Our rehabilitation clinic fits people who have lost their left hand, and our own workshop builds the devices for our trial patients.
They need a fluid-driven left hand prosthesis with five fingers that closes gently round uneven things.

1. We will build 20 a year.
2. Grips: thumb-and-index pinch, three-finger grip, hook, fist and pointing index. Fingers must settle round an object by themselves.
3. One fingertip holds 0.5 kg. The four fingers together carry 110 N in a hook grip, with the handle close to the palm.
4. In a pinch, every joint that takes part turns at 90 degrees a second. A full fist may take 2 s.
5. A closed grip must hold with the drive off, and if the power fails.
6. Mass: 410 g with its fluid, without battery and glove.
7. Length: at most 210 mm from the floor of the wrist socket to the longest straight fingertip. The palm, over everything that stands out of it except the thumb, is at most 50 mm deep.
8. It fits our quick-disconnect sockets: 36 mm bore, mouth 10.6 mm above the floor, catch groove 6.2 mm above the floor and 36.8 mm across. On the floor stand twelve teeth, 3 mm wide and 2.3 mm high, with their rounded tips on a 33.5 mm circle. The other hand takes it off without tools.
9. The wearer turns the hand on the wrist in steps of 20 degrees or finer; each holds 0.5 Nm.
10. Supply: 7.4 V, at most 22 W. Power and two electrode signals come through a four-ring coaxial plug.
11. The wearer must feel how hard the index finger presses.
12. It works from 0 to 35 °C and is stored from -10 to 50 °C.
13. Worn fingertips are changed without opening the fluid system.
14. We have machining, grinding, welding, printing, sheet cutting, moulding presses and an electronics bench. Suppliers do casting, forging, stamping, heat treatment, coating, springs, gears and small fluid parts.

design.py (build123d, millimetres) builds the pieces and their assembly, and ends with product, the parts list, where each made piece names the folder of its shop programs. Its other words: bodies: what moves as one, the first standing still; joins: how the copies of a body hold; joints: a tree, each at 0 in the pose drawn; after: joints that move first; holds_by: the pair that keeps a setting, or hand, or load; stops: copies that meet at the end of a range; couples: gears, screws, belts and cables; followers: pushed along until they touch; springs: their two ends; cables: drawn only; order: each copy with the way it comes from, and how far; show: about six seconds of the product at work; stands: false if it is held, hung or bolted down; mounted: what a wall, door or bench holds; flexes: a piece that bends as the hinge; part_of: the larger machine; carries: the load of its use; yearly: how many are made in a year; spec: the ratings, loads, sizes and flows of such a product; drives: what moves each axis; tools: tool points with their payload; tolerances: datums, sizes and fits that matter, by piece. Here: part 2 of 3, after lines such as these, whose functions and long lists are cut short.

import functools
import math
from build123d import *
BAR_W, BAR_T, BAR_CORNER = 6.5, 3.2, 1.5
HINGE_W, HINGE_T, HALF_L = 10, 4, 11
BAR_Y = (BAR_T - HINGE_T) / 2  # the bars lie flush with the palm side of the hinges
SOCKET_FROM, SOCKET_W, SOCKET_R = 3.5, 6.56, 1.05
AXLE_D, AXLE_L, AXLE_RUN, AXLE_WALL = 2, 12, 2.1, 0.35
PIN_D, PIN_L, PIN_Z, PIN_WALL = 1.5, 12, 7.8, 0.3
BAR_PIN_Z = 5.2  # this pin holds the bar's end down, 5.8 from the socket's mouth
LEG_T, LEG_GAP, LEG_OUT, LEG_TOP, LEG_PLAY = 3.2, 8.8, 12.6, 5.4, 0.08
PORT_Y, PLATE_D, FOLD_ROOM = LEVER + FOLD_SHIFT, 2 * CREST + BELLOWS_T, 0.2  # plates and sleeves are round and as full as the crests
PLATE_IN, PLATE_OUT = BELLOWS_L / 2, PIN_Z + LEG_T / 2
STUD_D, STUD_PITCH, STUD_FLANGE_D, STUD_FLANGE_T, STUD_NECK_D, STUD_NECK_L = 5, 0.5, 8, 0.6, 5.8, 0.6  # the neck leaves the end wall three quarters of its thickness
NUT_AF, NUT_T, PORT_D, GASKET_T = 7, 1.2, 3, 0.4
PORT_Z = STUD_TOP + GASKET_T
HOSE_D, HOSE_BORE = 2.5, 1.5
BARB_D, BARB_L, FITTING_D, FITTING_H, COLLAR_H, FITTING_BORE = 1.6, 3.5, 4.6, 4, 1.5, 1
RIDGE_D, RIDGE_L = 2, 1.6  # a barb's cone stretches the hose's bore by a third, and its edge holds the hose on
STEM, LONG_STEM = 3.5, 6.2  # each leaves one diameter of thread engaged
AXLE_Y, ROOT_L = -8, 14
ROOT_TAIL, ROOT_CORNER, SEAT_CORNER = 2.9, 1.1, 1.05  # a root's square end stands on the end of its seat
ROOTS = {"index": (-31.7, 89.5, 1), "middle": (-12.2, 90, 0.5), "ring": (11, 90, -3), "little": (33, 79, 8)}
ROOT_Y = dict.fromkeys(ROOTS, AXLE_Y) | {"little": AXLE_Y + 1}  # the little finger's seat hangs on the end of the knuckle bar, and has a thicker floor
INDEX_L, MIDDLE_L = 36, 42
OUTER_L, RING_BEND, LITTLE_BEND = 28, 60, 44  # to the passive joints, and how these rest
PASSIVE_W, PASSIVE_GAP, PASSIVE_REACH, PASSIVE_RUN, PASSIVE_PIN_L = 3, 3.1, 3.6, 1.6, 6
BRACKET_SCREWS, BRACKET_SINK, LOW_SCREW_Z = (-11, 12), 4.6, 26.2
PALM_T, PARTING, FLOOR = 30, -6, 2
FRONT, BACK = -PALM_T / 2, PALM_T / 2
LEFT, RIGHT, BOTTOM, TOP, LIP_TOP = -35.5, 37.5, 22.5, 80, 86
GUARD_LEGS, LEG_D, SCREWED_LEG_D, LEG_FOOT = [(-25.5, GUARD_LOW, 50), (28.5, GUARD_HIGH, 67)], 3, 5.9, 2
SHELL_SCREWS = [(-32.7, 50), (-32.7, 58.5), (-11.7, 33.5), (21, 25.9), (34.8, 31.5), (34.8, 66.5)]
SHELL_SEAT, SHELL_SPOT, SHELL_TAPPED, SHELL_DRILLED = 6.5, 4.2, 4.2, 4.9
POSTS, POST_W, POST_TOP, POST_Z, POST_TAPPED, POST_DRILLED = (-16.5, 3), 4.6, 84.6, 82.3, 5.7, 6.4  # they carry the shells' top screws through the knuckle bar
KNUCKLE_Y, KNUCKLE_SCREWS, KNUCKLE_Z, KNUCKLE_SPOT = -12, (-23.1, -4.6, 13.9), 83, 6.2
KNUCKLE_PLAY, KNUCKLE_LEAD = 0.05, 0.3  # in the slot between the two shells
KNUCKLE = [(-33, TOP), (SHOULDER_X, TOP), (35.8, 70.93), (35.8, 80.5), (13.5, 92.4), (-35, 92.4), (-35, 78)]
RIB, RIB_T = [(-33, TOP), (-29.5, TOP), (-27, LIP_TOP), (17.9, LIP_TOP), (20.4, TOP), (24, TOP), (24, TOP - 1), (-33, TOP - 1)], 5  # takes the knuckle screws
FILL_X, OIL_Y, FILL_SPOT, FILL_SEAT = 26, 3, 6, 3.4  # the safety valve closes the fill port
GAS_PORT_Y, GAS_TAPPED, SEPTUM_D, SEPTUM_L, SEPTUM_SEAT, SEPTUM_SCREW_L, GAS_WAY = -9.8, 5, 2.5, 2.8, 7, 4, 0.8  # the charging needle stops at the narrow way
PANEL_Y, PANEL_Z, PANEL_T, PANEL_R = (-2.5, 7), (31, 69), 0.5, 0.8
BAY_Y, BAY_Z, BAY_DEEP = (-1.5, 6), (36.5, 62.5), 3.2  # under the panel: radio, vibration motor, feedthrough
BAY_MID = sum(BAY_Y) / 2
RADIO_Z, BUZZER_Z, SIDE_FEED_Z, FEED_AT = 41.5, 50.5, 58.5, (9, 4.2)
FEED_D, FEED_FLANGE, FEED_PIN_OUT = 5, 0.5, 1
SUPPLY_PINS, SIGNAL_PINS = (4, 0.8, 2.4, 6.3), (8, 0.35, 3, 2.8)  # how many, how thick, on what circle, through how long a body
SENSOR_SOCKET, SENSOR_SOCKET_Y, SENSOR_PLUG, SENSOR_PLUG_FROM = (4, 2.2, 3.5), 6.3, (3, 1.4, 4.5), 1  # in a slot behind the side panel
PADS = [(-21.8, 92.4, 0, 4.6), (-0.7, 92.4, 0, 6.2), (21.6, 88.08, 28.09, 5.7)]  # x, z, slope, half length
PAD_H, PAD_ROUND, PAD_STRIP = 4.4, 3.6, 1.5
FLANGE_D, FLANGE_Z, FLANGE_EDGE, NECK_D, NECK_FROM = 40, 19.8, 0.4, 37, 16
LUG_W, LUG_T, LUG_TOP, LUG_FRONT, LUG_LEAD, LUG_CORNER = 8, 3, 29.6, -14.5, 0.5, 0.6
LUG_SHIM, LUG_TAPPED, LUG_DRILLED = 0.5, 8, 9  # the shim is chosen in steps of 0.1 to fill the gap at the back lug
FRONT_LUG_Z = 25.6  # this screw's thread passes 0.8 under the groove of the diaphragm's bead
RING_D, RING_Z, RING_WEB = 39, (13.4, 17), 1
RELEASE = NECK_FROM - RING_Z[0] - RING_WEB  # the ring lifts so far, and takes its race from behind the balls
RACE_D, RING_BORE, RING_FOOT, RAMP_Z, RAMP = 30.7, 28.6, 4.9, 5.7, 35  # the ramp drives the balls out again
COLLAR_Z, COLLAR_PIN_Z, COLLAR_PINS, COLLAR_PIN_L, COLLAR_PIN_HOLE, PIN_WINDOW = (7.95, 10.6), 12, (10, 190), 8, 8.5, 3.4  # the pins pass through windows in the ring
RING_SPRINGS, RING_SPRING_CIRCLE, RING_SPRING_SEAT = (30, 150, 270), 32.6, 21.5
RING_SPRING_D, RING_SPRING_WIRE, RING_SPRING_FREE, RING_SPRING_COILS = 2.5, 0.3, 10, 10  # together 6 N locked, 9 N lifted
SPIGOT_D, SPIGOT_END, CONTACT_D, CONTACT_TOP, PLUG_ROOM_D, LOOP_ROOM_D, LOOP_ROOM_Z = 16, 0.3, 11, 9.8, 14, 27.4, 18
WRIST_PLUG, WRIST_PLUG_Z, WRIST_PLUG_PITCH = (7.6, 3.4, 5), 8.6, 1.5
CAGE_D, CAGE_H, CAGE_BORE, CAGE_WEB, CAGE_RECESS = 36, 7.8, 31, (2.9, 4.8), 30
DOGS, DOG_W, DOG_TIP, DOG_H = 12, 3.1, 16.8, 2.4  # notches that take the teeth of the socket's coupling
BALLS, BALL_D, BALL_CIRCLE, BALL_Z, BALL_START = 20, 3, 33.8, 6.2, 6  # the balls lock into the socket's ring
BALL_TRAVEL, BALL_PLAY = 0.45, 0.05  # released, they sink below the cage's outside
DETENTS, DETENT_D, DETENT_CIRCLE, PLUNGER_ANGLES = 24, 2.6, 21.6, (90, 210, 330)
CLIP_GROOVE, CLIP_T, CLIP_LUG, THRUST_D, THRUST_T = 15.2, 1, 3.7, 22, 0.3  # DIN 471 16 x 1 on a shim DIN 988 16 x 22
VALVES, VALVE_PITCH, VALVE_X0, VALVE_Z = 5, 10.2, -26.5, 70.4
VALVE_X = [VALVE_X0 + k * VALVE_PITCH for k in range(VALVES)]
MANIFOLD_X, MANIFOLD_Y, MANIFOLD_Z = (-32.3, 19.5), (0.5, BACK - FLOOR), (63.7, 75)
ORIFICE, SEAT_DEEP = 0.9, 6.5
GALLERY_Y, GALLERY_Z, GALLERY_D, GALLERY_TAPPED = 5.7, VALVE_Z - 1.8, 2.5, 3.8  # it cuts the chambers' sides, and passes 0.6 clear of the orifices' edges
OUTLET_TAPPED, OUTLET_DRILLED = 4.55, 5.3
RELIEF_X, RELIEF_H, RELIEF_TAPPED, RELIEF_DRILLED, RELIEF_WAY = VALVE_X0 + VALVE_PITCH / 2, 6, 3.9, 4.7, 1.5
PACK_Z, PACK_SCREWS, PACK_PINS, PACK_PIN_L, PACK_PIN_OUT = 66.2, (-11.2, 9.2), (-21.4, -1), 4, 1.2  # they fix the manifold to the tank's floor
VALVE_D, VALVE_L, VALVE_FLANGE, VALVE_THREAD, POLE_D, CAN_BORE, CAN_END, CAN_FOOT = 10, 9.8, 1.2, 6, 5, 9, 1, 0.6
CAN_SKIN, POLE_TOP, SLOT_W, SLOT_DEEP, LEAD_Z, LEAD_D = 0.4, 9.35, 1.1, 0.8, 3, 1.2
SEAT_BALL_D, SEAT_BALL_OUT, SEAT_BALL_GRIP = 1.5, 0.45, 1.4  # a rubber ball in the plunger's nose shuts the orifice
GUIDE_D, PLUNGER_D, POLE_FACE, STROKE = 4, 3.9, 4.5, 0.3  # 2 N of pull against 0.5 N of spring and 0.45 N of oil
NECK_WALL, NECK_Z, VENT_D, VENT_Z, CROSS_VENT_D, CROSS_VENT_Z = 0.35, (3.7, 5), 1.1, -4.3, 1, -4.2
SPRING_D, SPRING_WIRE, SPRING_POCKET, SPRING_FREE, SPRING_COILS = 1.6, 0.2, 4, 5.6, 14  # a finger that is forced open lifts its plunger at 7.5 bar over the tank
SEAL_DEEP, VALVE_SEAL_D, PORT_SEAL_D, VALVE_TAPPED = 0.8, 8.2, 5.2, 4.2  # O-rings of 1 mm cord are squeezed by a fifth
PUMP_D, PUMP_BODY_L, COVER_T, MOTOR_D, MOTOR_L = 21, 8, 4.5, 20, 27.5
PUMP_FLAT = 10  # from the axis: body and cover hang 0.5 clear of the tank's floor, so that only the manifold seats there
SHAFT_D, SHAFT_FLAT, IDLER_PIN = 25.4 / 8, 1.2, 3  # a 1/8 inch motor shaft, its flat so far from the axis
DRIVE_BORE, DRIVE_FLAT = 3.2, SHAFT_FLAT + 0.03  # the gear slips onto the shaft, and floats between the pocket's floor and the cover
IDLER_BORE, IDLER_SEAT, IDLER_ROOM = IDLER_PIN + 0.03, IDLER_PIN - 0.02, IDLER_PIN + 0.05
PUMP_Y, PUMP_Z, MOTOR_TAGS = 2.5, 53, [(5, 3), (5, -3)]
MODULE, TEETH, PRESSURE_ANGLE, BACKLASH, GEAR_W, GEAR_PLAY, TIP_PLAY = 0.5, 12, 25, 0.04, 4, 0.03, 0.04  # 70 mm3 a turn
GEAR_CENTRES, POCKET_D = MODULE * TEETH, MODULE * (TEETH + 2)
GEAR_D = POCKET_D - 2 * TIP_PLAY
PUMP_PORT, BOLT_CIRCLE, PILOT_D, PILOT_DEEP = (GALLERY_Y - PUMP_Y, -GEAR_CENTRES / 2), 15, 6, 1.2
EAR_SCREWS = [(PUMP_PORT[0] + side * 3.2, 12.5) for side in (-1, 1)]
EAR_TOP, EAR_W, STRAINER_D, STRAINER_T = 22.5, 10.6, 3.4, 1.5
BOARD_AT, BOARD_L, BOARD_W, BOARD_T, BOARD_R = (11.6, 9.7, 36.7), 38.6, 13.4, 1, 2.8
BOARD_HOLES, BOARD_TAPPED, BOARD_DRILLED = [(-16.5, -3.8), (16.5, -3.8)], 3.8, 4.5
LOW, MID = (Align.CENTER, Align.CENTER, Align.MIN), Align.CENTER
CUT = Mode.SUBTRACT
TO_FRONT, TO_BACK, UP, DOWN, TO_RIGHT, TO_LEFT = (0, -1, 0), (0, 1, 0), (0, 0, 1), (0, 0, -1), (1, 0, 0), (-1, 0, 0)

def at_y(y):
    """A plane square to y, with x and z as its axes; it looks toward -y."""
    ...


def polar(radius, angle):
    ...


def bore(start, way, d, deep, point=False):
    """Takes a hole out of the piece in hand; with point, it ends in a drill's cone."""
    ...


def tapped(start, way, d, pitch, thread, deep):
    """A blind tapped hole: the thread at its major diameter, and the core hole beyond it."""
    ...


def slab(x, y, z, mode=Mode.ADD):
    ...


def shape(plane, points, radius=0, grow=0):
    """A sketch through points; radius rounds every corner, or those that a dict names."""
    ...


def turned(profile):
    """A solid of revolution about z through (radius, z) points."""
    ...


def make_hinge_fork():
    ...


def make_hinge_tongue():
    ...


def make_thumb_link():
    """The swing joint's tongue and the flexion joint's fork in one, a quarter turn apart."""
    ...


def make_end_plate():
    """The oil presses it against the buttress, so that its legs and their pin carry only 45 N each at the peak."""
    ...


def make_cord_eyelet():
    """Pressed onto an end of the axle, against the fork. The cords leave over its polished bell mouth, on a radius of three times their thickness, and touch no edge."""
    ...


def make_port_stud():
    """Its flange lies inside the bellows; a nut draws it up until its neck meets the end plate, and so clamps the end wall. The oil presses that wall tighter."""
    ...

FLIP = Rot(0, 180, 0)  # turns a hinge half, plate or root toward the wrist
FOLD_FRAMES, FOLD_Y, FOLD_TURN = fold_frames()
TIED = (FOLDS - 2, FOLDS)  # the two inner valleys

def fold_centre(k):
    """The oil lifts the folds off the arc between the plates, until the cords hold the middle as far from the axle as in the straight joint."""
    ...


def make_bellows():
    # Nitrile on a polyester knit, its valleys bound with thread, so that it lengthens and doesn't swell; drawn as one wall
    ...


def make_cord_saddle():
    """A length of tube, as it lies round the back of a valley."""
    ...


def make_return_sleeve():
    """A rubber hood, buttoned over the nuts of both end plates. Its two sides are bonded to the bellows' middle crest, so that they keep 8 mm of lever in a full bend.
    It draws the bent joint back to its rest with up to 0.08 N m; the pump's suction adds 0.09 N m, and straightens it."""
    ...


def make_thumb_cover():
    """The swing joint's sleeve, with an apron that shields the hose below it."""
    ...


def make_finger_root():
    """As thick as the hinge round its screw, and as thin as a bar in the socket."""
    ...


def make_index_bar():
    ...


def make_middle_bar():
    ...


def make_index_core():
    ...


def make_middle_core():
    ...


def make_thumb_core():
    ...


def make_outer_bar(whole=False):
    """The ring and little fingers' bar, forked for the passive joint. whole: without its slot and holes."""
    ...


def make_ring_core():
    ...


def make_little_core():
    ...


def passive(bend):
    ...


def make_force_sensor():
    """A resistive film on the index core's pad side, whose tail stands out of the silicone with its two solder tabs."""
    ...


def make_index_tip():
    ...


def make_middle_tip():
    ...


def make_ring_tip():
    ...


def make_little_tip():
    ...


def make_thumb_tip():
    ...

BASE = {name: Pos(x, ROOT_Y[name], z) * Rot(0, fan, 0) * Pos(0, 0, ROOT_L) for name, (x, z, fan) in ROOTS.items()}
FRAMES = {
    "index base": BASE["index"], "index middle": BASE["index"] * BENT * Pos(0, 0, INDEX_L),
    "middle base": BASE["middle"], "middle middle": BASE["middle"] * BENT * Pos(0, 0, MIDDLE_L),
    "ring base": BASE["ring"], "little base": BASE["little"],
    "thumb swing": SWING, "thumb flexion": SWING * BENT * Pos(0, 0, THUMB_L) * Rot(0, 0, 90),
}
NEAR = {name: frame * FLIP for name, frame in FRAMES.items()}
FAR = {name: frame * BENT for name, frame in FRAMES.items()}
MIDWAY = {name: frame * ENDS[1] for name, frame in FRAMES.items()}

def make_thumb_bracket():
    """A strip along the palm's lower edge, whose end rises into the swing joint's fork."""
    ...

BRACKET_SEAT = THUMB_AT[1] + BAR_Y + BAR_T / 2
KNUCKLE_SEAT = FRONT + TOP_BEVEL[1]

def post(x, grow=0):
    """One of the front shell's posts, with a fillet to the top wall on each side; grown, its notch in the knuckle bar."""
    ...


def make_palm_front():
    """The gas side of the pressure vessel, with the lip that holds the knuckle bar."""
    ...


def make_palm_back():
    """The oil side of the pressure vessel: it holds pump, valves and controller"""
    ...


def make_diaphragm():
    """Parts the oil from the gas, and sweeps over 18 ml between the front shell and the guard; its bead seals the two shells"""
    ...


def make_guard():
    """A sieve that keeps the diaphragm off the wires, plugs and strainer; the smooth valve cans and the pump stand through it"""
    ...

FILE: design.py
def make_knuckle_bar():
    back = PARTING - KNUCKLE_PLAY
    with BuildPart() as bar:
        extrude(shape(at_y(back), KNUCKLE), back - KNUCKLE_Y)
        chamfer([e for e in bar.edges().filter_by(Axis.X) if abs(e.center().Z - TOP) < 0.01], KNUCKLE_LEAD)
        for name, (x, z, fan) in ROOTS.items():
            outer = math.copysign(3, x) if abs(x) > 30 else 0  # the outer seats are open at the bar's ends
            with BuildSketch(at_y(PARTING)):
                with Locations(Pos(x, z) * Rot(0, 0, -fan) * Pos(outer / 2, -ROOT_TAIL)):
                    RectangleRounded(SOCKET_W + abs(outer), ROOT_L, SEAT_CORNER, align=(MID, Align.MIN))
            extrude(amount=PARTING - ROOT_Y[name] + HINGE_T / 2, mode=CUT)
            bore((x, KNUCKLE_Y, z), (0, 1, 0), 3.1, PARTING - KNUCKLE_Y)
        x, z, fan = ROOTS["little"]
        with BuildSketch(at_y(PARTING)):  # a step for the little finger's fork
            with Locations(Pos(x, z) * Rot(0, 0, -fan) * Pos(0, ROOT_L - HALF_L - 0.5)):
                RectangleRounded(LEG_OUT + 0.8, 10, 1.6, align=(MID, Align.MIN))
        extrude(amount=PARTING - KNUCKLE_Y, mode=CUT)
        for x in POSTS:
            extrude(post(x, 0.2), PARTING - KNUCKLE_Y, mode=CUT)
        for x in KNUCKLE_SCREWS:
            bore((x, KNUCKLE_Y, KNUCKLE_Z), (0, 1, 0), 3.2, PARTING - KNUCKLE_Y)
    return bar.part


def make_knuckle_pad():
    """Three cushions between the finger roots, on a strip that is bonded behind the knuckle bar."""
    strip = [(-26.5, 92.7), (-26.5, 88), (12.4, 88), (24.4, 81.6), (26.4, 85.8), (13.5, 92.7)]
    with BuildPart() as pad:
        extrude(shape(at_y(PARTING + PAD_STRIP), strip), PAD_STRIP)
        for x, z, slope, half in PADS:
            seat = Plane(Pos(x, PARTING, z) * Rot(0, slope, 0))
            outline = [(-half, 0), (half, 0), (half, PAD_H), (-half, PAD_H)]
            revolve(shape(seat, outline, dict.fromkeys(outline[2:], PAD_ROUND)), Axis(seat.origin, seat.x_dir), 180)
    return pad.part


def make_side_panel():
    with BuildPart() as panel:
        with BuildSketch():
            RectangleRounded(PANEL_Y[1] - PANEL_Y[0], PANEL_Z[1] - PANEL_Z[0], PANEL_R)
        extrude(amount=PANEL_T)
    return panel.part


# ======== Wrist
HUB_SEAT, WEB_TOP = CAGE_WEB[1], RING_Z[0] + RING_WEB
CLIP_Z = CAGE_WEB[0] - THRUST_T - CLIP_T
PLUNGER_AT = [polar(DETENT_CIRCLE / 2, angle) for angle in PLUNGER_ANGLES]
RING_SPRING_AT = [polar(RING_SPRING_CIRCLE / 2, angle) for angle in RING_SPRINGS]
PIN_WINDOW_Z = COLLAR_PIN_Z - RELEASE / 2 - 0.05
LUGS = [(LUG_FRONT, -1, FRONT_LUG_Z), (BACK + LUG_SHIM, 1, LOW_SCREW_Z)]  # the inner face, the way out from it, and the screw's height


def radial(angle, radius, z):
    """A place on a circle round the wrist, and the way from it to the axis."""
    return (*polar(radius, angle), z), (*polar(-1, angle), 0)


def flange_profile():
    s, core, neck, r, groove = (SPIGOT_D - 0.06) / 2, (RING_BORE - 0.06) / 2, NECK_D / 2, FLANGE_D / 2, (CLIP_Z - 0.05, CLIP_Z + CLIP_T + 0.05)
    return [(CONTACT_D / 2, SPIGOT_END), (s - 0.2, SPIGOT_END), (s, SPIGOT_END + 0.2), (s, groove[0]), (CLIP_GROOVE / 2, groove[0]), (CLIP_GROOVE / 2, groove[1]), (s, groove[1]), (s, HUB_SEAT),
            (core - 0.3, HUB_SEAT), (core, HUB_SEAT + 0.3), (core, NECK_FROM), (neck - 0.3, NECK_FROM), (neck, NECK_FROM + 0.3), (neck, FLANGE_Z), (r - FLANGE_EDGE, FLANGE_Z), (r, FLANGE_Z + FLANGE_EDGE),
            (r, BOTTOM - FLANGE_EDGE), (r - FLANGE_EDGE, BOTTOM), (LOOP_ROOM_D / 2, BOTTOM), (LOOP_ROOM_D / 2, LOOP_ROOM_Z), (PLUG_ROOM_D / 2, LOOP_ROOM_Z), (PLUG_ROOM_D / 2, CONTACT_TOP), (CONTACT_D / 2, CONTACT_TOP)]


def make_wrist_flange():
    """Lugs, flange, the core that the release ring slides on, and the spigot that turns in the cage, in one."""
    body = turned(flange_profile())
    with BuildPart() as flange:
        add(body)
        with BuildSketch(Plane.XY.offset(BOTTOM)):
            with Locations(*[(0, y + out * LUG_T / 2) for y, out, _ in LUGS]):
                RectangleRounded(LUG_W, LUG_T, LUG_CORNER)
        extrude(amount=LUG_TOP - BOTTOM)
        chamfer(flange.edges().group_by(Axis.Z)[-1], LUG_LEAD)
        for y, out, z in LUGS:
            bore((0, y, z), (0, out, 0), 3.2, LUG_T)
        for x, y in PLUNGER_AT:
            bore((x, y, HUB_SEAT), UP, BALL_PLUNGER_D, LOOP_ROOM_Z - HUB_SEAT)
        for x, y in RING_SPRING_AT:
            bore((x, y, NECK_FROM), UP, RING_SPRING_D + 0.2, RING_SPRING_SEAT - NECK_FROM)
        for angle in COLLAR_PINS:
            bore(*radial(angle, FLANGE_D / 2, COLLAR_PIN_Z), PIN_D, COLLAR_PIN_HOLE, point=True)
    return flange.part


def ring_profile(stock=0):
    """stock: what is left on the race and in the bore for grinding."""
    (z0, z1), r, race, b, rim = RING_Z, RING_D / 2, RACE_D / 2 + stock, RING_BORE / 2 - stock, NECK_D / 2 + 0.1
    foot = race - (RAMP_Z - RING_FOOT) * math.tan(math.radians(RAMP))
    return [(b, RING_FOOT), (foot, RING_FOOT), (race, RAMP_Z), (race, z0), (r - 0.5, z0), (r, z0 + 0.5), (r, z1 - 0.4), (r - 0.4, z1), (rim, z1), (rim, WEB_TOP), (b + 0.4, WEB_TOP), (b, WEB_TOP - 0.4)]


def make_wrist_ring():
    """The release ring: its hardened race holds the balls out in the socket's ring. Lifted by its rim, it lets them sink, and the hand goes on or comes off."""
    body = turned(ring_profile())
    with BuildPart() as sleeve:
        add(body)
        for angle in COLLAR_PINS:
            bore(*radial(angle, RACE_D / 2 + 1, PIN_WINDOW_Z), PIN_WINDOW, 3)
    return sleeve.part


def collar_profile():
    (z0, z1), top, b, r = COLLAR_Z, RING_Z[0], RACE_D / 2 + 0.1, FLANGE_D / 2
    return [(b, z0), (CAGE_D / 2, z0), (CAGE_D / 2, z1), (r - 0.5, z1), (r, z1 + 0.5), (r, top - 0.5), (r - 0.5, top), (b + 0.5, top), (b, top - 0.5)]


def make_wrist_collar():
    """Covers the balls' pockets, seats on the socket's mouth and stops the release ring."""
    body = turned(collar_profile())
    with BuildPart() as collar:
        add(body)
        for angle in COLLAR_PINS:
            bore(*radial(angle, FLANGE_D / 2, COLLAR_PIN_Z), PIN_D, (FLANGE_D - RACE_D) / 2 + 0.5)
    return collar.part


def make_ring_spring():
    return ring(RING_SPRING_D, RING_SPRING_D - 2 * RING_SPRING_WIRE, 0, RING_SPRING_SEAT - WEB_TOP)


def cage_profile():
    r, (z0, z1) = CAGE_D / 2, CAGE_WEB
    return [(SPIGOT_D / 2, z0), (CAGE_RECESS / 2 - 0.5, z0), (CAGE_RECESS / 2, z0 - 0.5), (CAGE_RECESS / 2, 0), (r - 0.4, 0), (r, 0.4), (r, CAGE_H),
            (CAGE_BORE / 2, CAGE_H), (CAGE_BORE / 2, z1 + 0.5), (CAGE_BORE / 2 - 0.5, z1), (SPIGOT_D / 2 + 0.3, z1), (SPIGOT_D / 2, z1 - 0.3)]


POCKET_ENDS = BALL_CIRCLE / 2 - BALL_TRAVEL + BALL_PLAY, BALL_CIRCLE / 2 - BALL_PLAY  # the windows on both sides are narrower than a ball


def make_ball_cage():
    body, r = turned(cage_profile()), BALL_D / 2 + BALL_PLAY
    with BuildPart() as pocket:
        with BuildSketch(Plane.XY.offset(BALL_Z - BALL_D / 2)):
            with Locations((sum(POCKET_ENDS) / 2, 0)):
                SlotCenterToCenter(POCKET_ENDS[1] - POCKET_ENDS[0], 2 * r)
        extrude(amount=CAGE_H)
        fillet(pocket.edges().group_by(Axis.Z)[0], BALL_D / 2)
    with BuildPart() as cage:
        add(body)
        with PolarLocations(0, BALLS, BALL_START):
            add(pocket.part, mode=CUT)
        with BuildSketch():
            with PolarLocations(DOG_TIP - DOG_W, DOGS):
                SlotOverall(2 * DOG_W, DOG_W)
        extrude(amount=DOG_H, mode=CUT)
        with Locations((0, 0, HUB_SEAT - DETENT_D / 2)):  # a detent every 15 degrees
            with PolarLocations(DETENT_CIRCLE / 2, DETENTS):
                Cone(0, DETENT_D / 2, DETENT_D / 2, align=LOW, mode=CUT)
    return cage.part


# ======== Valves
def make_manifold():
    (x0, x1), (y0, y1) = MANIFOLD_X, MANIFOLD_Y
    with BuildPart() as block:
        slab(MANIFOLD_X, MANIFOLD_Y, MANIFOLD_Z)
        bore((x0, GALLERY_Y, GALLERY_Z), (1, 0, 0), GALLERY_D, x1 - x0)
        bore((x1, GALLERY_Y, GALLERY_Z), (-1, 0, 0), PORT_SEAL_D, SEAL_DEEP)
        for x in VALVE_X:
            bore((x, y0, VALVE_Z), (0, 1, 0), VALVE_SEAL_D, SEAL_DEEP)
            bore((x, y0, VALVE_Z), (0, 1, 0), VALVE_THREAD, VALVE_TAPPED)
            bore((x, y0, VALVE_Z), (0, 1, 0), VALVE_THREAD - 0.5, SEAT_DEEP)
            bore((x, y0, VALVE_Z), (0, 1, 0), ORIFICE, y1 - y0)
            bore((x, y1, VALVE_Z), (0, -1, 0), PORT_SEAL_D, SEAL_DEEP)
            bore((x, y1, VALVE_Z), (0, -1, 0), PORT_D, OUTLET_TAPPED)
            bore((x, y1, VALVE_Z), (0, -1, 0), PORT_D - 0.5, OUTLET_DRILLED)
        bore((x0, GALLERY_Y, GALLERY_Z), (1, 0, 0), 3, GALLERY_TAPPED)
        tapped((RELIEF_X, GALLERY_Y, MANIFOLD_Z[0]), (0, 0, 1), PORT_D, 0.5, RELIEF_TAPPED, RELIEF_DRILLED)
        for u, v in EAR_SCREWS:
            tapped((x1, PUMP_Y + u, PUMP_Z + v), (-1, 0, 0), 2, 0.4, 4.2, 5)
        for x in PACK_SCREWS:
            tapped((x, y1, PACK_Z), TO_FRONT, 2, 0.4, SHELL_TAPPED, SHELL_DRILLED)
        for x in PACK_PINS:
            bore((x, y1, PACK_Z), TO_FRONT, PIN_D, PACK_PIN_L - PACK_PIN_OUT, point=True)
    return block.part


VALVE_NOSE = -3.6


def valve_body_profile():
    t, b, p, pilot = VALVE_THREAD / 2, GUIDE_D / 2, (POLE_D - 0.03) / 2, (CAN_BORE - 0.04) / 2
    return [(0, POLE_FACE), (b, POLE_FACE), (b, VALVE_NOSE), (t - 0.4, VALVE_NOSE), (t, VALVE_NOSE + 0.4), (t, -SEAL_DEEP), (t - 0.4, -SEAL_DEEP), (t - 0.4, 0),
            (VALVE_D / 2, 0), (VALVE_D / 2, CAN_FOOT), (pilot, CAN_FOOT), (pilot, VALVE_FLANGE), (p, VALVE_FLANGE), (p, POLE_TOP - 0.15), (p - 0.15, POLE_TOP), (0, POLE_TOP)]


def make_valve_body():
    """Nose, guide tube and pole in one; the thin neck saturates, so that the flux crosses the working gap"""
    body, groove = turned(valve_body_profile()), ring(VALVE_D, GUIDE_D + 2 * NECK_WALL, *NECK_Z)
    with BuildPart() as valve:
        add(body)
        add(groove, mode=CUT)
        with Locations((0, 0, POLE_TOP)):
            Box(2 * POLE_D, SLOT_W, 2 * SLOT_DEEP, mode=CUT)  # for the driver
    return valve.part


def can_profile():
    """A closed cap, smooth toward the diaphragm. It is slipped over the pole with its coil, leads downward, after the body is screwed in."""
    r, hole, skin = VALVE_D / 2, POLE_D / 2, VALVE_L - CAN_SKIN
    return [(CAN_BORE / 2, CAN_FOOT), (r, CAN_FOOT), (r, VALVE_L - 0.4), (r - 0.4, VALVE_L), (0, VALVE_L), (0, skin), (hole, skin), (hole, VALVE_L - CAN_END), (CAN_BORE / 2, VALVE_L - CAN_END)]


def make_valve_can():
    body = turned(can_profile())
    with BuildPart() as can:
        add(body)
        bore((0, -VALVE_D / 2 + 1, LEAD_Z), (0, -1, 0), LEAD_D, 2)
    return can.part


PLUNGER_TOP = POLE_FACE - STROKE
SEAT_BALL_Z = math.sqrt(SEAT_BALL_D**2 - ORIFICE**2) / 2 - SEAT_DEEP  # it rests on the orifice's edge
PLUNGER_NOSE = SEAT_BALL_Z - SEAT_BALL_D / 2 + SEAT_BALL_OUT


def plunger_profile():
    r, grip, pocket, floor = PLUNGER_D / 2, SEAT_BALL_GRIP / 2, (SPRING_D + 0.2) / 2, SEAT_BALL_Z + SEAT_BALL_D / 2
    return [(0, floor), (grip, floor), (grip, PLUNGER_NOSE), (r - 0.9, PLUNGER_NOSE), (r, PLUNGER_NOSE + 0.9), (r, PLUNGER_TOP),
            (pocket, PLUNGER_TOP), (pocket, PLUNGER_TOP - SPRING_POCKET), (0, PLUNGER_TOP - SPRING_POCKET)]


def make_valve_plunger():
    """The vent lets the oil out of the working gap as it closes."""
    body = turned(plunger_profile())
    with BuildPart() as plunger:
        add(body)
        bore((0, 0, PLUNGER_TOP), (0, 0, -1), VENT_D, PLUNGER_TOP - VENT_Z, point=True)
        bore((0, -PLUNGER_D, CROSS_VENT_Z), (0, 1, 0), CROSS_VENT_D, 2 * PLUNGER_D)
    return plunger.part


def ring(outer, inner, z0, z1):
    with BuildPart() as piece:
        with BuildSketch(Plane.XY.offset(z0)):
            Circle(outer / 2)
            Circle(inner / 2, mode=CUT)
        extrude(amount=z1 - z0)
    return piece.part


def make_valve_spring():
    return ring(SPRING_D, SPRING_D - 2 * SPRING_WIRE, 0, SPRING_POCKET + STROKE)


def make_valve_coil():
    return ring(CAN_BORE - 0.2, POLE_D + 0.1, VALVE_FLANGE, VALVE_L - CAN_END - 0.1)


# ======== Pump
BOLTS = [polar(BOLT_CIRCLE / 2, 90 + 120 * k) for k in range(3)]
GEAR_Z = PUMP_BODY_L - GEAR_W


def make_pump_body():
    with BuildPart() as body:
        extrude(d_section(PUMP_D, PUMP_FLAT), PUMP_BODY_L)
        with BuildSketch(Plane.XY.offset(GEAR_Z)):
            with Locations((0, 0), (0, -GEAR_CENTRES)):
                Circle(POCKET_D / 2)
            with Locations((0, PUMP_PORT[1])):  # suction and pressure rooms, one on each side of the mesh
                SlotCenterToCenter(2 * PUMP_PORT[0], GALLERY_D)
        extrude(amount=GEAR_W, mode=CUT)
        bore((0, 0, 0), (0, 0, 1), PILOT_D + 0.2, PILOT_DEEP)  # the shaft's bore centres the motor
        bore((0, 0, 0), (0, 0, 1), DRIVE_BORE, PUMP_BODY_L)
        bore((0, -GEAR_CENTRES, 0), (0, 0, 1), IDLER_SEAT, PUMP_BODY_L)
        for x, y in BOLTS:
            bore((x, y, 0), (0, 0, 1), 2.2, PUMP_BODY_L)
    return body.part


def make_pump_cover():
    """Closes the gears, hangs the pump on the manifold and leads the pressure up to it."""
    px, py = PUMP_PORT
    with BuildPart() as cover:
        with BuildSketch() as plan:
            Circle(PUMP_D / 2)
            with Locations((px, 0)):
                RectangleRounded(EAR_W, EAR_TOP, 2, align=(MID, Align.MIN))
            fillet([v for v in plan.vertices() if abs(math.hypot(v.X, v.Y) - PUMP_D / 2) < 0.01 and v.Y > 1], 3.2)
            with Locations((PUMP_FLAT, 0)):
                Rectangle(PUMP_D, PUMP_D, align=(Align.MIN, MID), mode=CUT)
        extrude(amount=COVER_T)
        for x, y in BOLTS + EAR_SCREWS:
            bore((x, y, 0), (0, 0, 1), 2.2, COVER_T)
        bore((0, -GEAR_CENTRES, 0), (0, 0, 1), IDLER_ROOM, 2.2, point=True)
        bore((-px, py, 0), (0, 0, 1), GALLERY_D, COVER_T)
        bore((-px, py, COVER_T), (0, 0, -1), STRAINER_D, STRAINER_T)
        for y in (py, GALLERY_Z - PUMP_Z):
            bore((px, y, 0), (0, 0, 1), 2.4, COVER_T / 2, point=True)
        tapped((px, EAR_TOP, COVER_T / 2), (0, -1, 0), 3, 0.5, 3.8, EAR_TOP - py)
    return cover.part


def d_section(d, flat):
    with BuildSketch() as section:
        Circle(d / 2)
        with Locations((flat, 0)):
            Rectangle(d, d, align=(Align.MIN, MID), mode=CUT)
    return section.sketch


def pump_gear(hole):
    pitch, alpha = GEAR_CENTRES / 2, math.radians(PRESSURE_ANGLE)
    base, root, tip = pitch * math.cos(alpha), pitch - 1.25 * MODULE, GEAR_D / 2
    involute = lambda r: math.tan(math.acos(base / r)) - math.acos(base / r)
    half = lambda r: math.degrees((math.pi * MODULE / 2 - BACKLASH) / (2 * pitch) + involute(pitch) - involute(max(r, base)))
    radii = [base + (tip - base) * k / 4 for k in range(5)]
    with BuildPart() as gear:
        with BuildSketch():
            with BuildLine():
                for k in range(TEETH):
                    a, step = 360 * k / TEETH, 360 / TEETH
                    for side in (-1, 1):
                        Line(polar(root, a + side * half(root)), polar(base, a + side * half(base)))
                        Spline(*[polar(r, a + side * half(r)) for r in radii])
                    ThreePointArc(polar(tip, a - half(tip)), polar(tip, a), polar(tip, a + half(tip)))
                    ThreePointArc(polar(root, a + half(root)), polar(root, a + step / 2), polar(root, a + step - half(root)))
            make_face()
            add(hole, mode=CUT)
        extrude(amount=GEAR_W - 2 * GEAR_PLAY)
    return gear.part


def make_drive_gear():
    return pump_gear(d_section(DRIVE_BORE, DRIVE_FLAT))


def make_idler_gear():
    return pump_gear(Circle(IDLER_BORE / 2))


def make_controller():
    with BuildPart() as board:
        with BuildSketch():
            RectangleRounded(BOARD_L, BOARD_W, BOARD_R)
            with Locations(*BOARD_HOLES):
                Circle(1.1, mode=CUT)
        extrude(amount=BOARD_T)
    return board.part


# ======== Bought parts
def make_pump_motor():
    with BuildPart() as case:
        with Locations((0, 0, -MOTOR_L)):
            Cylinder(MOTOR_D / 2, MOTOR_L, align=LOW)
        chamfer(case.edges().filter_by(GeomType.CIRCLE), 0.4)
        Cylinder(PILOT_D / 2 - 0.02, 1, align=LOW)
        bore((0, 0, 1), (0, 0, -1), SHAFT_D + 0.06, MOTOR_L - 1)
        for x, y in BOLTS:
            bore((x, y, 0), (0, 0, -1), 2, 4.5)
        with Locations(*[(x, y, -MOTOR_L) for x, y in MOTOR_TAGS]):
            Box(1.5, 0.4, 3)
    return case.part


def make_motor_shaft():
    body = turned([(0, -MOTOR_L + 2.05), (SHAFT_D / 2, -MOTOR_L + 2.05), (SHAFT_D / 2, PUMP_BODY_L - 0.5), (SHAFT_D / 2 - 0.3, PUMP_BODY_L - 0.2), (0, PUMP_BODY_L - 0.2)])
    with BuildPart() as shaft:
        add(body)
        slab((SHAFT_FLAT, SHAFT_D), (-SHAFT_D, SHAFT_D), (GEAR_Z - 0.3, PUMP_BODY_L), CUT)
    return shaft.part


def fitting(stem, barbs):
    """An M3 hose fitting with its gasket face on z = 0; barbs: the ways they point, none for a straight one."""
    high = FITTING_H if barbs else COLLAR_H
    with BuildPart() as piece:
        with Locations((0, 0, -stem)):
            Cylinder(PORT_D / 2, stem, align=LOW)
        with BuildSketch():
            RegularPolygon(FITTING_D / 2, 6, major_radius=False)
        extrude(amount=high)
        starts = [Plane((0, 0, high / 2), z_dir=w) for w in barbs] or [Plane.XY]
        reach = BARB_L + (FITTING_D / 2 if barbs else high)
        with Locations(*[start.offset(reach - RIDGE_L) for start in starts]):
            Cone(RIDGE_D / 2, HOSE_BORE / 2, RIDGE_L, align=LOW)
        with Locations(*starts):
            Cylinder(BARB_D / 2, reach - RIDGE_L, align=LOW)
            Cylinder(FITTING_BORE / 2, reach, align=LOW, mode=CUT)
        bore((0, 0, -stem), (0, 0, 1), FITTING_BORE + 0.2, stem + high / 2 + 0.6)
    return piece.part


def hexagon_plug(high):
    with BuildPart() as piece:
        with Locations((0, 0, -STEM)):
            Cylinder(PORT_D / 2, STEM, align=LOW)
        with BuildSketch():
            RegularPolygon(FITTING_D / 2, 6, major_radius=False)
        extrude(amount=high)
    return piece.part


def make_relief_valve():
    body = hexagon_plug(RELIEF_H)
    with BuildPart() as valve:
        add(body)
        bore((0, 0, -STEM), (0, 0, 1), RELIEF_WAY, STEM)
        bore((0, 0, RELIEF_H), (0, 0, -1), RELIEF_WAY, 2)
    return valve.part


def make_strainer():
    r, eye, mesh = STRAINER_D / 2, GALLERY_D / 2 + 0.2, STRAINER_T - 0.1
    rim = turned([(0, mesh), (eye, mesh), (eye, 0), (r - 0.1, 0), (r - 0.02, 0.1), (r - 0.02, 0.5), (r + 0.04, 0.9), (r - 0.02, 0.9), (r - 0.02, STRAINER_T), (0, STRAINER_T)])
    with BuildPart() as strainer:
        add(rim)
        with GridLocations(0.7, 0.7, 3, 3):
            Box(0.55, 0.55, 2 * STRAINER_T, mode=CUT)
    return strainer.part

def make_port_nut():
    with BuildPart() as nut:
        with BuildSketch():
            RegularPolygon(NUT_AF / 2, 6, major_radius=False)
            Circle(STUD_D / 2, mode=CUT)
        extrude(amount=NUT_T)
    return nut.part


def link_hose(length):
    """As it lies, with its bore stretched over the cones of its two barbs."""
    end, ridge = PORT_Z + COLLAR_H + 0.2, PORT_Z + COLLAR_H + BARB_L - RIDGE_L
    tube = ring(HOSE_D, HOSE_BORE, end, length - end)
    with BuildPart() as hose:
        add(tube)
        with Locations(facing((0, 0, ridge), UP), facing((0, 0, length - ridge), DOWN)):
            Cone(RIDGE_D / 2, HOSE_BORE / 2, RIDGE_L, align=LOW, mode=CUT)
    return hose.part


def gasket(d, outer):
    return ring(outer, d + 0.06, -GASKET_T, 0)


def make_hose_tie():
    with BuildPart() as tie:
        with BuildSketch():
            Circle(HOSE_D / 2 + 0.8)
            with Locations((0, -HOSE_D)):
                RectangleRounded(3.4, 3.4, 0.6)
            Circle(HOSE_D / 2, mode=CUT)
        extrude(amount=1.5, both=True)
    return tie.part


def screw(d, length, head, key):
    """A socket screw; head is the outline (radius, z) from its bearing face up."""
    top = head[-1][1]
    body = turned([(0, -length), (0.38 * d, -length), (d / 2, 0.12 * d - length), *head, (0, top)])
    with BuildPart() as piece:
        add(body)
        with BuildSketch(Plane.XY.offset(top)):
            RegularPolygon(key / 2, 6, major_radius=False)
        extrude(amount=-0.35 * d - 0.1, mode=CUT)
    return piece.part


def cap_screw(length, d=2):  # ISO 4762
    r, key = {2: (1.9, 1.5), 3: (2.75, 2.5)}[d]
    return screw(d, length, [(d / 2, 0), (r, 0), (r, 0.9 * d), (r - 0.1 * d, d)], key)


def sunk_screw(length):  # ISO 10642 M2
    return screw(2, length, [(1, -1.24), (2.24, 0)], 1.3)


def set_screw(length):  # ISO 4026 M3
    return screw(3, length, [(1.5, 0)], 1.5)


def make_septum_screw():
    body = set_screw(SEPTUM_SCREW_L)
    with BuildPart() as vented:
        add(body)
        bore((0, 0, 0), DOWN, 1.2, SEPTUM_SCREW_L)
    return vented.part


def make_safety_valve():
    body = cap_screw(STEM, PORT_D)
    with BuildPart() as valve:
        add(body)
        bore((0, 0, -STEM), UP, RELIEF_WAY, STEM)
    return valve.part


def dowel(d, length):  # ISO 8734
    return turned([(0, 0), (0.4 * d, 0), (d / 2, 0.1 * d), (d / 2, length - 0.1 * d), (0.4 * d, length), (0, length)])


def spring_pin(length, d=PIN_D, wall=PIN_WALL):  # ISO 8752, ISO 8750
    r = d / 2
    return turned([(r - wall, 0), (r - 0.1, 0), (r, 0.35), (r, length - 0.35), (r - 0.1, length), (r - wall, length)])


def o_ring(d):
    with BuildPart() as piece:
        Torus((d + 1) / 2, 0.5)
    return piece.part


def ball(d):
    with BuildPart() as piece:
        Sphere(d / 2)
    return piece.part


def make_circlip():
    inner = CLIP_GROOVE / 2
    with BuildPart() as clip:
        with BuildSketch():
            with Locations((0, 0.44)):
                Circle(inner + 1.76)
            with Locations((-3.35, -0.6 * inner), (3.35, -0.6 * inner)):
                Rectangle(3.4, inner + CLIP_LUG, align=(MID, Align.MAX))
            Circle(inner + CLIP_LUG, mode=Mode.INTERSECT)
            Circle(inner, mode=CUT)
            Rectangle(3.3, 2 * inner, align=(MID, Align.MAX), mode=CUT)
            with Locations((-3.35, -9), (3.35, -9)):
                Circle(0.85, mode=CUT)
        extrude(amount=CLIP_T)
    return clip.part


BALL_PLUNGER_D = 5  # thread, M
BALL_PLUNGER_L = 12  # body length, without the nose
BALL_PLUNGER_NOSE = 3  # ball diameter
BALL_PLUNGER_S = 0.9  # stroke; the nose stands out as far
BALL_PLUNGER_SLOT = 0.8  # screwdriver slot's width
BALL_PLUNGER_DEEP = 0.9  # depth of the slot


def make_ball_plunger_body():
    r = BALL_PLUNGER_NOSE / 2
    lip = 0.12 * r
    mouth = math.sqrt(r * r - max(0, r - BALL_PLUNGER_S - lip) ** 2) + 0.02
    with BuildPart() as body:
        with Locations((0, 0, -BALL_PLUNGER_L / 2)):
            Cylinder(BALL_PLUNGER_D / 2, BALL_PLUNGER_L)
        chamfer(body.edges().filter_by(GeomType.CIRCLE), 0.08 * BALL_PLUNGER_D)
        with Locations((0, 0, -lip / 2)):
            Cylinder(mouth, lip, mode=Mode.SUBTRACT)  # rolled in, keeps the ball
        with Locations((0, 0, -lip - 0.3 * BALL_PLUNGER_L)):
            Cylinder(r + 0.05, 0.6 * BALL_PLUNGER_L, mode=Mode.SUBTRACT)  # room for the spring
        with Locations((0, 0, BALL_PLUNGER_DEEP / 2 - BALL_PLUNGER_L)):
            Box(2 * BALL_PLUNGER_D, BALL_PLUNGER_SLOT, BALL_PLUNGER_DEEP, mode=Mode.SUBTRACT)
    return body.part


def make_ball_plunger_ball():
    with BuildPart() as ball:
        with Locations((0, 0, BALL_PLUNGER_S - BALL_PLUNGER_NOSE / 2)):
            Sphere(BALL_PLUNGER_NOSE / 2)
    return ball.part


def plug_section(sizes, start, grow=0):
    """A plug's outline; a cut corner keys it."""
    x, y, key = sizes[0] / 2, sizes[1] / 2, 0.3 * sizes[1]
    return shape(Plane.XY.offset(start), [(-x, -y), (x, -y), (x, y - key), (x - key, y), (-x, y)], grow=grow)


def keyed_plug(sizes, start):
    with BuildPart() as plug:
        extrude(plug_section(sizes, start, 0.02), sizes[2])  # it holds by friction
    return plug.part


def make_wrist_contact():
    """The socket for the prosthesis' coaxial plug: plus, minus and two electrode rings. Its back takes the palm's plug."""
    r = (CONTACT_D - 0.06) / 2
    body = turned([(0, 8), (1, 8), (1, 6), (2, 6), (2, 4), (3, 4), (3, 2), (4, 2), (4, 0.5), (r, 0.5), (r, CONTACT_TOP), (r + 1, CONTACT_TOP), (r + 1, CONTACT_TOP + 1.5), (0, CONTACT_TOP + 1.5)])
    with BuildPart() as contact:
        add(body)
        extrude(plug_section(WRIST_PLUG, WRIST_PLUG_Z), WRIST_PLUG[2], mode=CUT)
    return contact.part


def make_sensor_socket():
    with BuildPart() as housing:
        Box(*SENSOR_SOCKET, align=LOW)
        extrude(plug_section(SENSOR_PLUG, SENSOR_PLUG_FROM), SENSOR_PLUG[2], mode=CUT)
    return housing.part


def pin_at(pins, k):
    count, _, circle, _ = pins
    return polar(circle / 2, 360 * (k + 0.5) / count)


def feedthrough(pins):
    """Solid pins, sealed with glass in a steel body whose flange lies under z = 0. Every wire ends on a pin, so that none leads oil out or air in."""
    (count, thick, _, length), r = pins, (FEED_D - 0.06) / 2
    body = turned([(0, -FEED_FLANGE), (r + 0.6, -FEED_FLANGE), (r + 0.6, 0), (r, 0), (r, length - 0.3), (r - 0.3, length), (0, length)])
    with BuildPart() as header:
        add(body)
        with Locations(*[(*pin_at(pins, k), -FEED_FLANGE - FEED_PIN_OUT) for k in range(count)]):
            Cylinder(thick / 2, FEED_FLANGE + length + 2 * FEED_PIN_OUT, align=LOW)
    return header.part


def make_radio():
    with BuildPart() as module:
        Box(7, 8, 1.8, align=LOW)
    return module.part


def disc(d, high):
    with BuildPart() as piece:
        Cylinder(d / 2, high, align=LOW)
    return piece.part


# ======== Assembly
def facing(at, z, x=None):
    return Location(Plane(at, x_dir=x, z_dir=z))


def cord_seat(joint, k):
    return MIDWAY[joint] * FOLD_FRAMES[k] * fold_centre(k)


JOINTS = list(FRAMES)
HALVES = [side[name] for name in JOINTS for side in (NEAR, FAR)]
SOCKETED = [k for k, half in enumerate(HALVES) if half not in (FAR["thumb swing"], NEAR["thumb flexion"])]  # all but the thumb link's two
PORT, ACROSS = Pos(0, PORT_Y, PORT_Z), Rot(0, 90, 0)
PUMP = facing((MANIFOLD_X[1] - PUMP_BODY_L, PUMP_Y, PUMP_Z), TO_RIGHT, TO_BACK)
COVER = PUMP * Pos(0, 0, PUMP_BODY_L)
VALVE = [facing((x, MANIFOLD_Y[0], VALVE_Z), TO_FRONT, TO_RIGHT) for x in VALVE_X]
OUTLET = [facing((x, BACK + GASKET_T, VALVE_Z), TO_BACK, TO_RIGHT if k in (2, 3) else TO_LEFT) for k, x in enumerate(VALVE_X)]
RELIEF = facing((RELIEF_X, GALLERY_Y, MANIFOLD_Z[0] - GASKET_T), DOWN, TO_BACK)
BOARD = facing(BOARD_AT, TO_FRONT, TO_RIGHT)
BAY = lambda z: facing((RIGHT - BAY_DEEP, BAY_MID, z), TO_RIGHT, TO_BACK)
DETENT = [Pos(x, y, HUB_SEAT + 0.05) * Rot(180, 0, 0) for x, y in PLUNGER_AT]
DETENT_IN = BALL_PLUNGER_S - 0.05 - DETENT_D / 2 + (math.sqrt(2) - 1) * BALL_PLUNGER_NOSE / 2  # a ball in its cone is pressed in so far
PASSIVE = {"ring": FAR["ring base"] * passive(RING_BEND), "little": FAR["little base"] * passive(LITTLE_BEND)}
OIL_PORT = facing((FILL_X, OIL_Y, BOTTOM + FILL_SEAT - GASKET_T), DOWN)
SUPPLY_FEED, SIGNAL_FEED = Pos(*FEED_AT, BOTTOM), BAY(SIDE_FEED_Z) * FLIP
SENSOR_PORT = facing((RIGHT - BAY_DEEP + SENSOR_SOCKET[1] / 2, SENSOR_SOCKET_Y, SIDE_FEED_Z), TO_BACK, UP)
SEPTUM = facing((FILL_X, GAS_PORT_Y, BOTTOM + SEPTUM_SEAT), DOWN)
PACK_HEADS = [facing((x, BACK + GASKET_T, PACK_Z), TO_BACK) for x in PACK_SCREWS]
ROOT_HEADS = [facing((x, KNUCKLE_Y, z), TO_FRONT) for x, z, _ in ROOTS.values()]
LOCKS = [radial(BALL_START + 360 * k / BALLS, BALL_CIRCLE / 2, BALL_Z) for k in range(BALLS)]
HOSE_TIE = ((-22.5, -5, 15.5), (-0.4, -1, 0.25))  # where it sits on the thumb's hose, and the way that runs
OWN_SLEEVES = {"little base": "Grey return sleeve-1", "thumb swing": "Thumb root cover-1"}
ELBOWED = ["index base", "middle base", "little base", "thumb swing"]
BARBED = [FAR["index base"], NEAR["index middle"], FAR["middle base"], NEAR["middle middle"], NEAR["thumb flexion"]]
PLUGGED = ["index middle", "middle middle", "ring base", "little base", "thumb swing", "thumb flexion"]

if __name__ == "__main__":
    fork, tongue, plate, bellows, sleeve = make_hinge_fork(), make_hinge_tongue(), make_end_plate(), make_bellows(), make_return_sleeve()
    root, outer_bar, axle, leg_pin, passive_pin = make_finger_root(), make_outer_bar(), spring_pin(AXLE_L, AXLE_D, AXLE_WALL), spring_pin(PIN_L), spring_pin(PASSIVE_PIN_L)
    bar_pin, eyelet, saddle = spring_pin(HINGE_W), make_cord_eyelet(), make_cord_saddle()
    stud, nut, ring_spring, collar_pin, pack_pin = make_port_stud(), make_port_nut(), make_ring_spring(), spring_pin(COLLAR_PIN_L), spring_pin(PACK_PIN_L)
    elbow, barb, outlet, bleed_screw = fitting(STEM, [TO_BACK]), fitting(STEM, []), fitting(LONG_STEM, [TO_BACK]), hexagon_plug(COLLAR_H)
    detent_body, detent_ball = make_ball_plunger_body(), make_ball_plunger_ball()
    valve_body, can, plunger, spring, coil = make_valve_body(), make_valve_can(), make_valve_plunger(), make_valve_spring(), make_valve_coil()
    port_gasket, plug_gasket = gasket(PORT_D, 5), gasket(2, 3.8)
    m3 = {n: cap_screw(n, 3) for n in (6, 8, 10, 12)}
    cap = {n: cap_screw(n) for n in (6, 8, 10, 16)}
    sunk, plug, small_seal, valve_seal, wrist_ball, seat_ball = sunk_screw(8), set_screw(3), o_ring(3), o_ring(6), ball(BALL_D), ball(SEAT_BALL_D)
    assembly = Compound(children=[
        Location() * make_ball_cage(),  # Ball cage-1
        *[Pos(*at) * wrist_ball for at, _ in LOCKS],  # Wrist ball
        Location() * make_wrist_flange(),  # Wrist flange-1
        Location() * ring(THRUST_D, SPIGOT_D, CLIP_Z + CLIP_T, CAGE_WEB[0]),  # Thrust shim-1
        Pos(0, 0, CLIP_Z) * make_circlip(),  # Circlip-1
        *[place * detent_body for place in DETENT],  # Detent body
        *[place * Pos(0, 0, -DETENT_IN) * detent_ball for place in DETENT],  # Detent ball
        Location() * make_wrist_contact(),  # Wrist contact-1
        Location() * keyed_plug(WRIST_PLUG, WRIST_PLUG_Z),  # Wrist plug-1
        Location() * make_wrist_ring(),  # Wrist ring-1
        *[Pos(x, y, WEB_TOP) * ring_spring for x, y in RING_SPRING_AT],  # Ring spring
        Location() * make_wrist_collar(),  # Wrist collar-1
        *[facing(*radial(angle, FLANGE_D / 2 - 0.1, COLLAR_PIN_Z)) * collar_pin for angle in COLLAR_PINS],  # Collar pin
        facing((0, LUG_FRONT - LUG_T, FRONT_LUG_Z), TO_FRONT) * m3[10],  # Front lug screw-1
        facing((0, BACK, LOW_SCREW_Z), TO_BACK) * ring(6, 3.1, 0, LUG_SHIM),  # Lug shim-1
        facing((0, BACK + LUG_SHIM + LUG_T, LOW_SCREW_Z), TO_BACK) * m3[10],  # Back lug screw-1
        Location() * make_palm_back(),  # Palm back-1
        Location() * make_palm_front(),  # Palm front-1
        Location() * make_diaphragm(),  # Diaphragm-1
        *[facing((x, SHELL_SEAT, z), TO_BACK) * cap[16] for x, z in SHELL_SCREWS],  # Shell screw
        *[facing((x, PARTING + RIB_T, POST_Z), TO_BACK) * cap[10] for x in POSTS],  # Post screw
        *[seat * plug_gasket for seat in PACK_HEADS],  # Plug gasket
        OIL_PORT * make_safety_valve(),  # Safety valve-1
        SEPTUM * disc(SEPTUM_D, SEPTUM_L),  # Septum-1
        SEPTUM * Pos(0, 0, SEPTUM_L + SEPTUM_SCREW_L) * make_septum_screw(),  # Septum screw-1
        SUPPLY_FEED * feedthrough(SUPPLY_PINS),  # Supply feedthrough-1
        SIGNAL_FEED * feedthrough(SIGNAL_PINS),  # Signal feedthrough-1
        SENSOR_PORT * make_sensor_socket(),  # Sensor socket-1
        SENSOR_PORT * keyed_plug(SENSOR_PLUG, SENSOR_PLUG_FROM),  # Sensor plug-1
        BAY(RADIO_Z) * make_radio(),  # Radio module-1
        BAY(BUZZER_Z) * disc(7, 2),  # Vibration motor-1
        facing((RIGHT, sum(PANEL_Y) / 2, sum(PANEL_Z) / 2), TO_RIGHT, TO_BACK) * make_side_panel(),  # Side panel-1
        BOARD * make_controller(),  # Controller-1
        Location() * make_guard(),  # Guard-1
        *[BOARD * Pos(u, v, BOARD_T + LEG_FOOT) * cap[6] for u, v in BOARD_HOLES],  # Board screw
        Location() * make_manifold(),  # Manifold-1
        *[facing((x, MANIFOLD_Y[1] + PACK_PIN_OUT, PACK_Z), TO_FRONT) * pack_pin for x in PACK_PINS],  # Pack pin
        *[head * cap[6] for head in PACK_HEADS],  # Pack screw
        facing((MANIFOLD_X[0], GALLERY_Y, GALLERY_Z), TO_LEFT) * plug,  # Gallery plug-1
        RELIEF * make_relief_valve(),  # Relief valve-1
        *[v * valve_body for v in VALVE],  # Valve body
        *[v * can for v in VALVE],  # Valve can
        *[v * coil for v in VALVE],  # Valve coil
        *[v * plunger for v in VALVE],  # Valve plunger
        *[v * Pos(0, 0, SEAT_BALL_Z) * seat_ball for v in VALVE],  # Seat ball
        *[v * Pos(0, 0, PLUNGER_TOP - SPRING_POCKET) * spring for v in VALVE],  # Valve spring
        *[v * Pos(0, 0, -SEAL_DEEP / 2) * valve_seal for v in VALVE],  # Valve seal
        *[o * Pos(0, 0, -GASKET_T - FLOOR - SEAL_DEEP / 2) * small_seal for o in OUTLET],  # Port seal
        facing((MANIFOLD_X[1] - SEAL_DEEP / 2, GALLERY_Y, GALLERY_Z), TO_RIGHT) * small_seal,  # Port seal-6
        *[o * outlet for o in OUTLET],  # Outlet elbow
        PUMP * make_pump_motor(),  # Pump motor-1
        PUMP * make_motor_shaft(),  # Motor shaft-1
        PUMP * make_pump_body(),  # Pump body-1
        PUMP * Pos(0, 0, GEAR_Z + GEAR_PLAY) * make_drive_gear(),  # Drive gear-1
        PUMP * Pos(0, -GEAR_CENTRES, GEAR_Z + GEAR_PLAY) * Rot(0, 0, 180 / TEETH) * make_idler_gear(),  # Idler gear-1
        PUMP * Pos(0, -GEAR_CENTRES, 0) * dowel(IDLER_PIN, 10),  # Idler pin-1
        COVER * make_pump_cover(),  # Pump cover-1
        COVER * Pos(-PUMP_PORT[0], PUMP_PORT[1], COVER_T - STRAINER_T) * make_strainer(),  # Strainer-1
        COVER * facing((PUMP_PORT[0], EAR_TOP, COVER_T / 2), TO_BACK) * plug,  # Cover plug-1
        *[COVER * Pos(x, y, COVER_T) * cap[16] for x, y in BOLTS],  # Tie bolt
        *[COVER * Pos(x, y, COVER_T) * cap[8] for x, y in EAR_SCREWS],  # Pump screw
        Location() * make_knuckle_bar(),  # Knuckle bar-1
        Location() * make_knuckle_pad(),  # Knuckle pad-1
        *[facing((x, KNUCKLE_SEAT, KNUCKLE_Z), TO_FRONT) * m3[12] for x in KNUCKLE_SCREWS],  # Knuckle screw
        *[head * m3[6] for head in ROOT_HEADS[:3]],  # Root screw
        ROOT_HEADS[3] * m3[8],  # Little root screw-1
        *[frame * FLIP * root for frame in BASE.values()],  # Finger root
        Location() * make_thumb_bracket(),  # Thumb bracket-1
        *[facing((x, BRACKET_SEAT - BAR_T + 0.06, LOW_SCREW_Z), TO_FRONT) * sunk for x in BRACKET_SCREWS],  # Bracket screw
        *[NEAR[name] * fork for name in JOINTS if name != "thumb flexion"],  # Hinge fork
        *[FAR[name] * tongue for name in JOINTS if name != "thumb swing"],  # Hinge tongue
        FAR["thumb swing"] * make_thumb_link(),  # Thumb link-1
        *[frame * Pos(-AXLE_L / 2, 0, 0) * ACROSS * axle for frame in FRAMES.values()],  # Axle
        *[frame * Rot(0, turn, 0) * Pos(0, 0, HINGE_W / 2) * eyelet for frame in FRAMES.values() for turn in (90, -90)],  # Cord eyelet
        *[cord_seat(name, k) * saddle for name in JOINTS for k in TIED],  # Cord saddle
        *[half * plate for half in HALVES],  # End plate
        *[half * Pos(-PIN_L / 2, BAR_Y, PIN_Z) * ACROSS * leg_pin for half in HALVES],  # Leg pin
        *[HALVES[k] * Pos(-HINGE_W / 2, BAR_Y, BAR_PIN_Z) * ACROSS * bar_pin for k in SOCKETED],  # Bar pin
        *[MIDWAY[name] * bellows for name in JOINTS],  # Bellows
        *[half * Pos(0, PORT_Y, 0) * stud for half in HALVES],  # Port stud
        *[half * Pos(0, PORT_Y, PLATE_OUT) * nut for half in HALVES],  # Port nut
        *[MIDWAY[name] * sleeve for name in JOINTS if name not in OWN_SLEEVES],  # Return sleeve
        MIDWAY["little base"] * sleeve,  # Grey return sleeve-1
        MIDWAY["thumb swing"] * make_thumb_cover(),  # Thumb root cover-1
        *[port * port_gasket for port in [half * PORT for half in HALVES] + OUTLET + [RELIEF, OIL_PORT]],  # Port gasket
        *[NEAR[name] * PORT * elbow for name in ELBOWED],  # Hose elbow
        NEAR["ring base"] * PORT * fitting(STEM, [TO_LEFT, TO_RIGHT]),  # Hose tee-1
        *[half * PORT * barb for half in BARBED],  # Hose barb
        *[FAR[name] * PORT * bleed_screw for name in PLUGGED],  # Bleed screw
        FAR["index base"] * Pos(0, PORT_Y, 0) * link_hose(INDEX_L),  # Index hose-1
        FAR["middle base"] * Pos(0, PORT_Y, 0) * link_hose(MIDDLE_L),  # Middle hose-1
        facing(*HOSE_TIE, (-1, 0.4, 0)) * make_hose_tie(),  # Hose tie-1
        FAR["index base"] * make_index_bar(),  # Index finger bar-1
        FAR["middle base"] * make_middle_bar(),  # Middle finger bar-1
        *[FAR[name] * outer_bar for name in ("ring base", "little base")],  # Outer finger bar
        *[frame * Pos(-PASSIVE_PIN_L / 2, 0, 0) * ACROSS * passive_pin for frame in PASSIVE.values()],  # Passive pin
        FAR["index middle"] * make_index_core(),  # Index core-1
        FAR["index middle"] * make_force_sensor(),  # Force sensor-1
        FAR["middle middle"] * make_middle_core(),  # Middle core-1
        PASSIVE["ring"] * make_ring_core(),  # Ring core-1
        PASSIVE["little"] * make_little_core(),  # Little core-1
        FAR["thumb flexion"] * make_thumb_core(),  # Thumb core-1
        FAR["index middle"] * make_index_tip(),  # Index fingertip-1
        FAR["middle middle"] * make_middle_tip(),  # Middle fingertip-1
        FAR["ring base"] * make_ring_tip(),  # Ring fingertip-1
        FAR["little base"] * make_little_tip(),  # Little fingertip-1
        FAR["thumb flexion"] * make_thumb_tip(),  # Thumb tip-1
    ])


def copies(name, *numbers):
    return [f"{name}-{n}" for n in numbers or (1,)]


def each(name, count):
    return copies(name, *range(1, count + 1))


def parts(joint):
    """The copies of one joint module, by their duty."""
    k = JOINTS.index(joint) + 1
    sleeve = OWN_SLEEVES.get(joint, f"Return sleeve-{min(k, 6)}")
    near = f"Hose elbow-{ELBOWED.index(joint) + 1}" if joint in ELBOWED else {"ring base": "Hose tee-1", "index middle": "Hose barb-2", "middle middle": "Hose barb-4", "thumb flexion": "Hose barb-5"}[joint]
    far = f"Bleed screw-{PLUGGED.index(joint) + 1}" if joint in PLUGGED else {"index base": "Hose barb-1", "middle base": "Hose barb-3"}[joint]
    fork = "Thumb link-1" if joint == "thumb flexion" else f"Hinge fork-{k}"
    tongue = "Thumb link-1" if joint == "thumb swing" else f"Hinge tongue-{min(k, 7)}"
    end = lambda n: [f"{name}-{n}" for name in ("End plate", "Leg pin", "Port stud", "Port nut", "Port gasket")]
    bar_pin = lambda n: [f"Bar pin-{SOCKETED.index(n - 1) + 1}"] if n - 1 in SOCKETED else []
    return {"near": [fork, *end(2 * k - 1), near], "far": [tongue, *end(2 * k), far], "near pin": bar_pin(2 * k - 1), "far pin": bar_pin(2 * k), "axle": f"Axle-{k}", "bellows": f"Bellows-{k}", "sleeve": sleeve,
            "eyelets": copies("Cord eyelet", 2 * k - 1, 2 * k), "saddles": copies("Cord saddle", 2 * k - 1, 2 * k)}


P = {joint: parts(joint) for joint in JOINTS}
# Each joint: the body it stands on, the body it moves, and the bars in its two sockets
CHAIN = {
    "index base": ("palm", "index proximal", "Finger root-1", "Index finger bar-1"), "index middle": ("index proximal", "index distal", "Index finger bar-1", "Index core-1"),
    "middle base": ("palm", "middle proximal", "Finger root-2", "Middle finger bar-1"), "middle middle": ("middle proximal", "middle distal", "Middle finger bar-1", "Middle core-1"),
    "ring base": ("palm", "ring proximal", "Finger root-3", "Outer finger bar-1"), "little base": ("palm", "little proximal", "Finger root-4", "Outer finger bar-2"),
    "thumb swing": ("palm", "thumb link", "Thumb bracket-1", None), "thumb flexion": ("thumb link", "thumb distal", None, "Thumb core-1"),
}
VALVE_NUMBERS, PLUNGER_NUMBERS, BALL_NUMBERS = range(1, VALVES + 1), range(1, len(DETENT) + 1), range(1, BALLS + 1)
ROOT_SCREWS = each("Root screw", 3) + copies("Little root screw")
OUTLET_GASKETS = copies("Port gasket", *[len(HALVES) + k for k in VALVE_NUMBERS])
RELIEF_GASKET, FILL_GASKET = copies("Port gasket", len(HALVES) + VALVES + 1, len(HALVES) + VALVES + 2)
